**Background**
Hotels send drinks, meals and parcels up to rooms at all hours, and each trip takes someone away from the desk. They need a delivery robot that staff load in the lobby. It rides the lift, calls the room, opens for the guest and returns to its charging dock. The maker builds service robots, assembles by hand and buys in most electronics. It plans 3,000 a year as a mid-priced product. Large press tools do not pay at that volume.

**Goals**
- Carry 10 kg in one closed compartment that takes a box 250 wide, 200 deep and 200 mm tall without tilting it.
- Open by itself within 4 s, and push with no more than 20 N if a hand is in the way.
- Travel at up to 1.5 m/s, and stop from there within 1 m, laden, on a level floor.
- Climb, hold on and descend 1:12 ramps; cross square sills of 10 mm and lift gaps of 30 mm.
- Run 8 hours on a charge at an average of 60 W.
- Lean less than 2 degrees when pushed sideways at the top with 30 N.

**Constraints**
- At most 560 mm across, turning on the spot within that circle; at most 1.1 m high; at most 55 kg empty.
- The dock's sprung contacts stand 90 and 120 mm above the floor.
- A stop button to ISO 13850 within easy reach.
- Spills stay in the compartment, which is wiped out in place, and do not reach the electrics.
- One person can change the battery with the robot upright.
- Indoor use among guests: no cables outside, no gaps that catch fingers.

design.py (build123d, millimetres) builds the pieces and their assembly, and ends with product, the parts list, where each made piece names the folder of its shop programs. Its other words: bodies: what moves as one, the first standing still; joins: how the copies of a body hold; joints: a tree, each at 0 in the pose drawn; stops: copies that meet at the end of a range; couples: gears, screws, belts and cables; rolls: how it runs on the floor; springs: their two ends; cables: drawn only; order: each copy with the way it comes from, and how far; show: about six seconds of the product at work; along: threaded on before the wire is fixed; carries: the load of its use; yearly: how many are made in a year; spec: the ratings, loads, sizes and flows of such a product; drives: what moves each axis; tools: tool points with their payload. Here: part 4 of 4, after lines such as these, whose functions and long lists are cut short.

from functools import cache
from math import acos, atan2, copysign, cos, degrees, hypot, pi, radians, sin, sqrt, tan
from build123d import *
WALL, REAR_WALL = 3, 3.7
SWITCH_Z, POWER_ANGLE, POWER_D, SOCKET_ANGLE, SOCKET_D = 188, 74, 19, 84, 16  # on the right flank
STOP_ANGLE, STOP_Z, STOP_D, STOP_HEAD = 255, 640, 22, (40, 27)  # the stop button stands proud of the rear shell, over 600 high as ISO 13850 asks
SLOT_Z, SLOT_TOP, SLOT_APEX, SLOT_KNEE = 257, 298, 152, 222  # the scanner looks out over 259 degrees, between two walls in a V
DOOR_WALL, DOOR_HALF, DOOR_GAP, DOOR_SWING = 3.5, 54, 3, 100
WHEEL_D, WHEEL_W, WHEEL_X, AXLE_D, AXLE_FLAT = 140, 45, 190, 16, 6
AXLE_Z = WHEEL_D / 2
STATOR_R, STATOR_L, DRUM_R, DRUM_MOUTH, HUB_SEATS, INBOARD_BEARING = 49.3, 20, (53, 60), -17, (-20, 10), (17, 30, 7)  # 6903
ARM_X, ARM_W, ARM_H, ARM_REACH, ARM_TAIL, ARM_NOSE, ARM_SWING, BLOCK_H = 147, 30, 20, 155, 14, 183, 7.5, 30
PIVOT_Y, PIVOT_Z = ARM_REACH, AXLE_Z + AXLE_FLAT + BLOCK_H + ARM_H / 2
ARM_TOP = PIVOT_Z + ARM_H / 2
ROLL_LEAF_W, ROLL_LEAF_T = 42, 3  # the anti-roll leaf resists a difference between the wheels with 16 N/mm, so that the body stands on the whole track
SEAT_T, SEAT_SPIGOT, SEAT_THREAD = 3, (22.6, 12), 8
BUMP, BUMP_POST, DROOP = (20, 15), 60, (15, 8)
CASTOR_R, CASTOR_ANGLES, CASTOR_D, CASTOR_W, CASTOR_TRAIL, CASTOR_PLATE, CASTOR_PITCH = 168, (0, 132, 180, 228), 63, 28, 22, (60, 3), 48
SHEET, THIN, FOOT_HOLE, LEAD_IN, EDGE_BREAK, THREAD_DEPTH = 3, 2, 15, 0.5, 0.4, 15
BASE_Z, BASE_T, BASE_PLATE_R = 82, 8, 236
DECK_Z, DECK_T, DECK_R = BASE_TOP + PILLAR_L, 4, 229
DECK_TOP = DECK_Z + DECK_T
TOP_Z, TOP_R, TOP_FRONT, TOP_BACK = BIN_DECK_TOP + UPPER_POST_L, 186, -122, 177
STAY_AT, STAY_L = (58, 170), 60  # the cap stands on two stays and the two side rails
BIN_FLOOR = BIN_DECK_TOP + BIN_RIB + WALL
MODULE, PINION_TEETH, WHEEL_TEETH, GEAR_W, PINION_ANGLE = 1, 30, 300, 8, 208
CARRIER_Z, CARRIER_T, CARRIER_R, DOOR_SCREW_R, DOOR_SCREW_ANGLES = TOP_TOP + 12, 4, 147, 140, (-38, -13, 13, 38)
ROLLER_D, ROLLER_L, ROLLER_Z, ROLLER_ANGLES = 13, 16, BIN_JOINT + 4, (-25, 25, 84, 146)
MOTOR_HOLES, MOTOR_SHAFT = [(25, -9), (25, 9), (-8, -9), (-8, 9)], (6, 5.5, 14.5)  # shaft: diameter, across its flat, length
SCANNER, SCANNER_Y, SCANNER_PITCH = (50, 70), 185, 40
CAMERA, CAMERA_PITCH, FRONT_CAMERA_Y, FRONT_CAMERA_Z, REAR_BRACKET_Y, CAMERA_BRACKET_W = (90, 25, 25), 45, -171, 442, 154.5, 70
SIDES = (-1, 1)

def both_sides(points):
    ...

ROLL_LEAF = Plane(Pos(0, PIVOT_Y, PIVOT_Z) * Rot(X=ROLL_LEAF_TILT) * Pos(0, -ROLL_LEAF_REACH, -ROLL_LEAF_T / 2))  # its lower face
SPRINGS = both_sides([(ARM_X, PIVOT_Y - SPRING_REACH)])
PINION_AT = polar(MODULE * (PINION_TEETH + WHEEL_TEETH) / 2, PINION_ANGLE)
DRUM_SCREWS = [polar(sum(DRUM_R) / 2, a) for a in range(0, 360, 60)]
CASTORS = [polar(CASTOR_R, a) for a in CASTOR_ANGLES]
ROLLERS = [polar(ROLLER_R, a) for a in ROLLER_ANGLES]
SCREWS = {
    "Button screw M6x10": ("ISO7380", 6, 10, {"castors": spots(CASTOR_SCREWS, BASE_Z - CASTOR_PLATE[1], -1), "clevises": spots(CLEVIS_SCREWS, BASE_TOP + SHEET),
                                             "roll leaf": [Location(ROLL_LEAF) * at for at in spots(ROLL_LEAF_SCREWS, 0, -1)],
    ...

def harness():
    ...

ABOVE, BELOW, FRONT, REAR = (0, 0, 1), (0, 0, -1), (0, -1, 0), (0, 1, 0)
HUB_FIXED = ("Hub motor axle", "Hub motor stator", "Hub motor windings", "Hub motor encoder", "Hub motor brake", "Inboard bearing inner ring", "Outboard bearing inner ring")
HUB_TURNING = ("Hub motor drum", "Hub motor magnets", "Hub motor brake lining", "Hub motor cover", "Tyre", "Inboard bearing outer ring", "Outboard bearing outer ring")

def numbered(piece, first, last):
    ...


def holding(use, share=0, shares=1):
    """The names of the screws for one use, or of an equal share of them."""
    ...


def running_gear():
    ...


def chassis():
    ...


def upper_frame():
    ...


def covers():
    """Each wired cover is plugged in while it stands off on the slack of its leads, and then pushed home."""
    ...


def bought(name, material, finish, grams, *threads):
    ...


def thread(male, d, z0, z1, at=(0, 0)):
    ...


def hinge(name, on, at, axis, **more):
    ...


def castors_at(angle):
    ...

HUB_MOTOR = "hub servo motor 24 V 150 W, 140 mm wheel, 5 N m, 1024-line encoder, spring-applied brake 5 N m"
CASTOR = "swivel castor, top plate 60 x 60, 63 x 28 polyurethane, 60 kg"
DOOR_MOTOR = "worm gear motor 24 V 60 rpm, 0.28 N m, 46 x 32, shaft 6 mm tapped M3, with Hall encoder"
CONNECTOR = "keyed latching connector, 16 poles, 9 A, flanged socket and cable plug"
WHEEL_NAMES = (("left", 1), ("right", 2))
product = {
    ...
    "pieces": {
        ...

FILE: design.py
        "Hub motor drum": bought(HUB_MOTOR, "steel", "aluminium", 950, *[thread(False, 3, DRUM_MOUTH, DRUM_MOUTH + 8, at) for at in DRUM_SCREWS]),
        "Hub motor cover": bought(HUB_MOTOR, "aluminium", "aluminium", 100),
        "Tyre": bought(HUB_MOTOR, "rubber", "black rubber", 200),
        **{f"{end} bearing {ring} ring": bought(HUB_MOTOR, "steel", "steel", 10) for end in ("Inboard", "Outboard") for ring in ("inner", "outer")},
        "Castor plate": bought(CASTOR, "zinc steel", "zinc steel", 105),
        "Castor fork": bought(CASTOR, "zinc steel", "zinc steel", 120),
        "Castor wheel": bought(CASTOR, "polyurethane", "grey plastic", 90),
        "Door motor": bought(DOOR_MOTOR, "zinc alloy", "zinc alloy", 150, *[thread(False, 3, 0, -6, at) for at in MOTOR_HOLES]),
        "Door motor shaft": bought(DOOR_MOTOR, "steel", "steel", 9, thread(False, 3, MOTOR_SHAFT[2], MOTOR_SHAFT[2] - 8)),
        "Battery": bought("LiFePO4 battery pack 25.6 V 20 Ah, 30 A peak, with protection board, thermistor and CAN", "ABS", "blue plastic", 5400),
        "Servo driver": bought("dual hub servo driver 24 V, 2 x 15 A, CAN, two brake outputs, quick-stop input", "aluminium", "black paint", 450),
        "Navigation computer": bought("fanless industrial computer 12 V 20 W", "aluminium", "dark grey paint", 1200),
        "Radio": bought("4G, Wi-Fi and lift radio module 12 V 3 W, with antennas", "aluminium", "dark grey paint", 180),
        "Fan": bought("axial fan 60 x 60 x 15, 12 V 1.6 W, 28 m3/h", "PBT", "black plastic", 40),
        "Laser scanner": bought("2D laser scanner 12 V 4 W, 270 degrees, 10 m, 25 ms", "PC", "black plastic", 130, *[thread(False, 3, 0, 7, at) for at in both_sides([(SCANNER_PITCH / 2, 0)])]),
        "Depth camera": bought("stereo depth camera, USB 5 V 2 W, 90 x 25 x 25", "aluminium", "black paint", 75, *[thread(False, 3, 0, 7, at) for at in both_sides([(CAMERA_PITCH / 2, 0)])]),
        "Range sensor": bought("ultrasonic range sensor 5 V, 12 mm, flanged, open-drain echo", "ABS", "dark grey plastic", 5),
        "Hall sensor": bought("Hall proximity sensor 5 V, open collector, flange case", "PA6", "black plastic", 3),
        "LED strip": bought("addressable RGB LED strip 12 V 3 W, 10 x 700, self-adhesive", "silicone", "#7dffc0 plastic", 20),
        "Touchscreen": bought("8 inch capacitive touch display 3 W", "glass", "#10203a plastic", 330),
        "Screen computer": bought("Android single-board computer 12 V 5 W, with audio amplifier", "FR4", "green plastic", 90),
        "Microphone array": bought("6 + 1 microphone array, USB 5 V, with adhesive gasket", "FR4", "black plastic", 25),
        "Speaker": bought("full-range loudspeaker 40 x 40 x 14, 4 ohm, 3 W", "zinc steel", "black paint", 35),
        "Power switch": bought("latching push-button switch 19 mm, 36 V 5 A", "stainless steel", "#5a2028 plastic", 22, thread(True, POWER_D, 0, -14)),
        "Charging socket": bought("panel socket 16 mm, 2 poles, 7 A", "zinc alloy", "nickel", 14, thread(True, SOCKET_D, 0, -14)),
        "Emergency stop": bought("emergency stop button 22 mm, short body, 40 mm mushroom head, twist release, 2 NC", "PA6", "red plastic", 40, thread(True, STOP_D, 0, -14)),
        **{f"Panel nut M{d}": bought(f"panel nut M{d} x 1", "brass", "nickel", d // 6, thread(False, d, 0, 3)) for d in (SOCKET_D, POWER_D, STOP_D)},
        "Arm bush": bought("flanged plain bush 10 x 12 x 10, flange 18, plastic", "PA6", "dark grey plastic", 1),
        "Bump stop": bought("rubber buffer 20 x 15, stud M6 x 6", "rubber", "black rubber", 11, thread(True, 6, 0, -6)),
        "Bump post": bought(f"hexagon standoff M6 x {BUMP_POST}, male and female", "steel", "zinc steel", 68, thread(True, 6, 0, -6), thread(False, 6, BUMP_POST, BUMP_POST - 9)),
        "Droop stop": bought("rubber buffer 15 x 8, stud M4 x 6", "rubber", "black rubber", 4, thread(True, 4, 0, -6)),
        "Door stop": bought("rubber buffer 10 x 10, stud M3 x 6", "rubber", "black rubber", 2, thread(True, 3, 0, -6)),
        **{name: bought(f"snap-in cable grommet, bore 20, for a 24 hole in {sheet} mm sheet", "TPE", "black plastic", 1.7) for name, sheet in (("Deck grommet", DECK_T), ("Loom grommet", SHEET))},
        "Lead clip": bought("nylon P-clip for 6 mm cable", "PA6", "black plastic", 0.7),
        "Peg grommet": bought("snap-in grommet, bore 8, for a 12 hole in 2 mm sheet", "TPE", "black plastic", 0.8),
        "Cover socket": bought(CONNECTOR, "PA6", "white plastic", 8),
        "Cover plug": bought(CONNECTOR, "PA6", "white plastic", 7),
        "Magnet keeper": bought("self-adhesive steel disc for magnets, 18 x 1.5", "steel", "zinc steel", 3),
        "Stop backing": bought("self-adhesive yellow ring for a 22 mm stop button, 60 x 31 x 0.5", "PC", "#ffd000 plastic", 1.2),
        "Left edge lip": bought("soft rubber lip, left, moulded to drawing, self-adhesive", "rubber", "black rubber", 9),
        "Right edge lip": bought("soft rubber lip, right, moulded to drawing, self-adhesive", "rubber", "black rubber", 9),
        "Inner spacer": bought("bearing spacer ring 12 x 16 x 10, ground", "steel", "steel", 7),
        "Outer spacer": bought("bearing spacer ring 24 x 28 x 10, ground", "steel", "steel", 12),
        "Pinion washer": bought("large washer 3.2 x 9 x 0.8, to ISO 7093", "steel", "zinc steel", 0.35),
        "Spindle washer": bought("large washer 6.4 x 18 x 1.6, to ISO 7093", "steel", "zinc steel", 2.8),
        **{name: bought(f"hexagon standoff M4 x {length}, male and female", "brass", "nickel", length // 3, thread(True, 4, 0, -6), thread(False, 4, length, length - 9))
           for name, length in (("Slot standoff", SLOT_Z - WALL - DECK_TOP), ("Cap stay", STAY_L))},
        "Shoulder screw": bought("shoulder screw 6 x 16, M5", "steel", "blackened steel", 7, thread(True, 5, 0, -9.5)),
        "Door bearing inner ring": {"bought": "BEARING 6001"},
        "Door bearing outer ring": {"bought": "BEARING 6001"},
        "Door magnet": {"bought": "MAGNET 6x3"},
        "Pin clip": {"bought": "DIN6799 8"},
        "Strip magnet": {"bought": "MAGNET 8x5"},
        "Deck standoff": {"bought": "STANDOFF M3x12"},
        "Board standoff": {"bought": "STANDOFF M3x8"},
        "Clinch nut": {"bought": "CLINCH M4"},
        "Cap insert": {"bought": "INSERT M4x8"},
        "Roller insert": {"bought": "INSERT M5x8"},
        **{name: {"bought": f"{kind} {'' if kind == 'TAPPING' else 'M'}{d}x{length}"} for name, (kind, d, length, _) in SCREWS.items()},
    },
    "bodies": {
        "frame": ["Base plate-1"],
        **{f"{name} arm": [f"{part}-{n}" for part in ("Suspension arm", "Axle block", "Axle saddle", "Spring seat", *HUB_FIXED)] + numbered("Arm bush", 2 * n - 1, 2 * n)
           + holding("saddles", n - 1, 2) + holding("lower seats", n - 1, 2) + holding("roll leaf", n - 1, 2) for name, n in WHEEL_NAMES},
        **{f"{name} wheel": [f"{part}-{n}" for part in HUB_TURNING] + holding("hub covers", n - 1, 2) for name, n in WHEEL_NAMES},
        **{f"castor {part} {n}": [f"Castor {part}-{n}"] for n in range(1, 5) for part in ("fork", "wheel")},
        "door": ["Door carrier-1", "Door hub-1", "Door leaf-1", "Door arc-1", "Door sector-1", "Door magnet-1", "Outer spacer-1", *numbered("Door bearing outer ring", 1, 2), *holding("hub"), *holding("sector"), *holding("leaf")],
        "pinion": ["Door motor shaft-1", "Door pinion-1", "Pinion washer-1", *holding("pinion")],
        **{f"roller {n}": [f"Door roller-{n}"] for n in range(1, 5)},
    },
    "joins": [
        *[[f"Arm bush-{n}", f"Suspension arm-{(n + 1) // 2}", "press"] for n in range(1, 5)],
        *[[f"Axle saddle-{n}", f"Hub motor axle-{n}", "clamp"] for n in (1, 2)],
        *[[f"Deck standoff-{n}", "Chassis deck-1", "press"] for n in range(1, 9)],  # clinched
        *[[f"Board standoff-{n}", "Bin deck-1" if n <= 4 else "Screen plate-1", "press"] for n in range(1, 9)],  # clinched
        *[[f"Clinch nut-{n}", "Bin deck-1", "press"] for n in range(1, 5)],  # clinched
        *[[f"Roller insert-{n}", "Bin tub-1", "press"] for n in range(1, 5)],  # knurled and set hot
        *[[f"Cap insert-{n}", "Top cap-1", "press"] for n in (1, 2)],  # knurled and set hot
        *[[f"Range sensor-{n}", "Front skirt-1" if n <= 2 else "Rear skirt-1" if n <= 4 else "Sensor panel-1", "glue"] for n in range(1, 9)],
        *[[f"Door bearing outer ring-{n}", "Door hub-1", "press"] for n in (1, 2)],
        *[[f"LED strip-{n}", f"Ring diffuser-{n}", "glue"] for n in (1, 2)],
        *[[f"Strip magnet-{n}", f"Side strip-{(n + 2) // 3}", "glue"] for n in range(1, 7)],
        *[[f"Strip magnet-{n}", steel, "magnet"] for n, steel in enumerate(("Magnet keeper-1", "Side rail-2", "Side rail-2", "Magnet keeper-2", "Side rail-1", "Side rail-1"), 1)],
        *[[f"Magnet keeper-{n}", "Rear shell-1", "glue"] for n in (1, 2)],
        *[[f"Grille mesh-{n}", "Top cap-1", "glue"] for n in (1, 2)],
        ["Ring diffuser-1", "Front skirt-1", "glue"], ["Ring diffuser-2", "Rear skirt-1", "glue"],
        ["Door arc-1", "Door leaf-1", "glue"], ["Door magnet-1", "Door carrier-1", "glue"],
        ["Front window-1", "Front shell-1", "glue"], ["Sensor panel-1", "Rear shell-1", "glue"],
        ["Left edge lip-1", "Left cheek-1", "glue"], ["Right edge lip-1", "Right cheek-1", "glue"], ["Stop backing-1", "Rear shell-1", "glue"],
        ["Battery pad-1", "Battery gate-1", "glue"], ["Screen pad-1", "Screen plate-1", "glue"],
        ["Screen gasket-1", "Top cap-1", "glue"], ["Touchscreen-1", "Screen gasket-1", "glue"], ["Microphone array-1", "Top cap-1", "glue"],
    ],
    "joints": [
        # A level floor holds the arms at 0; they droop only into a dip.
        *[hinge(f"{name} arm", "frame", (side * ARM_X, PIVOT_Y, PIVOT_Z), (-1, 0, 0), range=[-ARM_SWING, ARM_SWING]) for side, (name, _) in zip(SIDES, WHEEL_NAMES)],
        *[hinge(f"{name} wheel", f"{name} arm", (side * WHEEL_X, 0, AXLE_Z), (-1, 0, 0)) for side, (name, _) in zip(SIDES, WHEEL_NAMES)],
        *[hinge(f"castor fork {n}", "frame", (x, y, BASE_Z), ABOVE) for n, (x, y) in enumerate(CASTORS, 1)],
        *[hinge(f"castor wheel {n}", f"castor fork {n}", (x, y - CASTOR_TRAIL, CASTOR_D / 2), (-1, 0, 0)) for n, (x, y) in enumerate(CASTORS, 1)],
        hinge("door", "frame", (0, 0, CARRIER_Z), ABOVE, range=[0, DOOR_SWING]),
        hinge("pinion", "frame", (*PINION_AT, TOP_Z), ABOVE),
        *[hinge(f"roller {n}", "frame", (x, y, ROLLER_Z), ABOVE) for n, (x, y) in enumerate(ROLLERS, 1)],
    ],
    "stops": [
        *[{"joint": f"{name} arm", "at": at, "between": [f"Suspension arm-{n}", f"{stop}-{n}"]} for name, n in WHEEL_NAMES for at, stop in ((ARM_SWING, "Bump stop"), (-ARM_SWING, "Droop stop"))],
        *[{"joint": "door", "at": at, "between": ["Door sector-1", f"Door stop-{n}"]} for n, at in ((1, 0), (2, DOOR_SWING))],
    ],
    "couples": [{"follows": "pinion", "drive": "door", "ratio": -WHEEL_TEETH / PINION_TEETH, "between": ["Door pinion-1", "Door sector-1"]}],
    "springs": [
        *[{"copy": f"Suspension spring-{n}", "from": [f"{name} arm", [x, y, ARM_TOP + SEAT_T]], "to": ["frame", [x, y, DECK_Z - SEAT_T]]} for (name, n), (x, y) in zip(WHEEL_NAMES, SPRINGS)],
        {"copy": "Anti roll leaf-1", "from": ["left arm", list(ROLL_LEAF.from_local_coords((-ARM_X, 0, ROLL_LEAF_T)))],
         "to": ["right arm", list(ROLL_LEAF.from_local_coords((ARM_X, 0, ROLL_LEAF_T)))]},  # clamped at both ends, it bends either way
    ],
    "rolls": {"along": [0, 1, 0], "wheels": [[f"{name} wheel", f"Tyre-{n}"] for name, n in WHEEL_NAMES] + [[f"castor wheel {n}", f"Castor wheel-{n}"] for n in range(1, 5)]},
    "drives": [
        *[{"joint": f"{name} wheel", "by": [f"Hub motor stator-{n}", f"Hub motor magnets-{n}"], "rated": 5, "peak": 9, "speed": 1230, "brake": True} for name, n in WHEEL_NAMES],
        {"joint": "door", "by": ["Door motor-1", "Door motor shaft-1"], "rated": 2.4, "peak": 2.4, "speed": 36, "brake": True},  # held to 2.4 N m by the board's current limit; its brake is the self-locking worm
    ],
    "tools": [{"on": "Bin tub-1", "at": [0, 0, BIN_FLOOR], "payload_kg": 10}],
    "carries": [{"on": ["Bin tub-1"], "newtons": 100}],
    # Rails. Battery, 25.6 V, 20 A (30 A peak): two cores of 2.5 mm2 to the power board's 25 A fuse; it is charged at 29.2 V, 6 A from the strips or the socket, each through its diode.
    # Drive rail, 25.6 V, 20 A: through the stop relay to the servo driver and, fused, up the loom to the door board. It is precharged through 10 ohm, and the motion board reads it.
    # Stop chain, 25.6 V, 0.05 A: power switch, resettable fuse, and a transistor that conducts only while the motion board sends its heartbeat; then the stop button's two closed contacts.
    # 12 V, 5 A: the power board's converter, to computer, radio, scanner, fan, motion board and screen computer. 5 V and 3.3 V, 0.1 A together: on the motion and door boards.
    # Hub motors, their encoders and their brakes: servo driver, one lead through each axle; for pushing by hand it lifts the brakes and lets the wheels run free.
    # Door motor and its encoder, two Hall sensors, four upper range sensors: door board.
    # Four skirt range sensors, two LED strips, battery CAN, driver CAN: motion board. Scanner, cameras, radio: computer. Display, speakers, microphones: screen computer.
    # Each skirt and the rear shell part from the harness at one cover plug. CAN ends in 120 ohm on the motion and door boards.
    # On each board, sockets of unlike pin-outs differ in series or pin count (JST XH, PH and VH; XT60 male for the battery, female for the drive rail).
    # Ground meets the chassis at one plated screw hole of the power board.
    # Cables of several cores are drawn as one, without their ties and their plugs at boards and units
    "cables": harness(),
    "order": running_gear() + chassis() + upper_frame() + covers(),
    "show": [{"move": {"roll": -500, **castors_at(180)}, "seconds": 1.2}, {"light": True, "seconds": 0.3}, {"move": {"door": DOOR_SWING}, "seconds": 2.8},
             {"move": {"door": 0}, "seconds": 2.8}, {"move": {"roll": 0, **castors_at(0)}, "seconds": 1.2}],
    "spec": {"size": [500, 500, 970], "grams": 47000, "volts": 25.6, "watts": 60, "run_hours": 8},
}
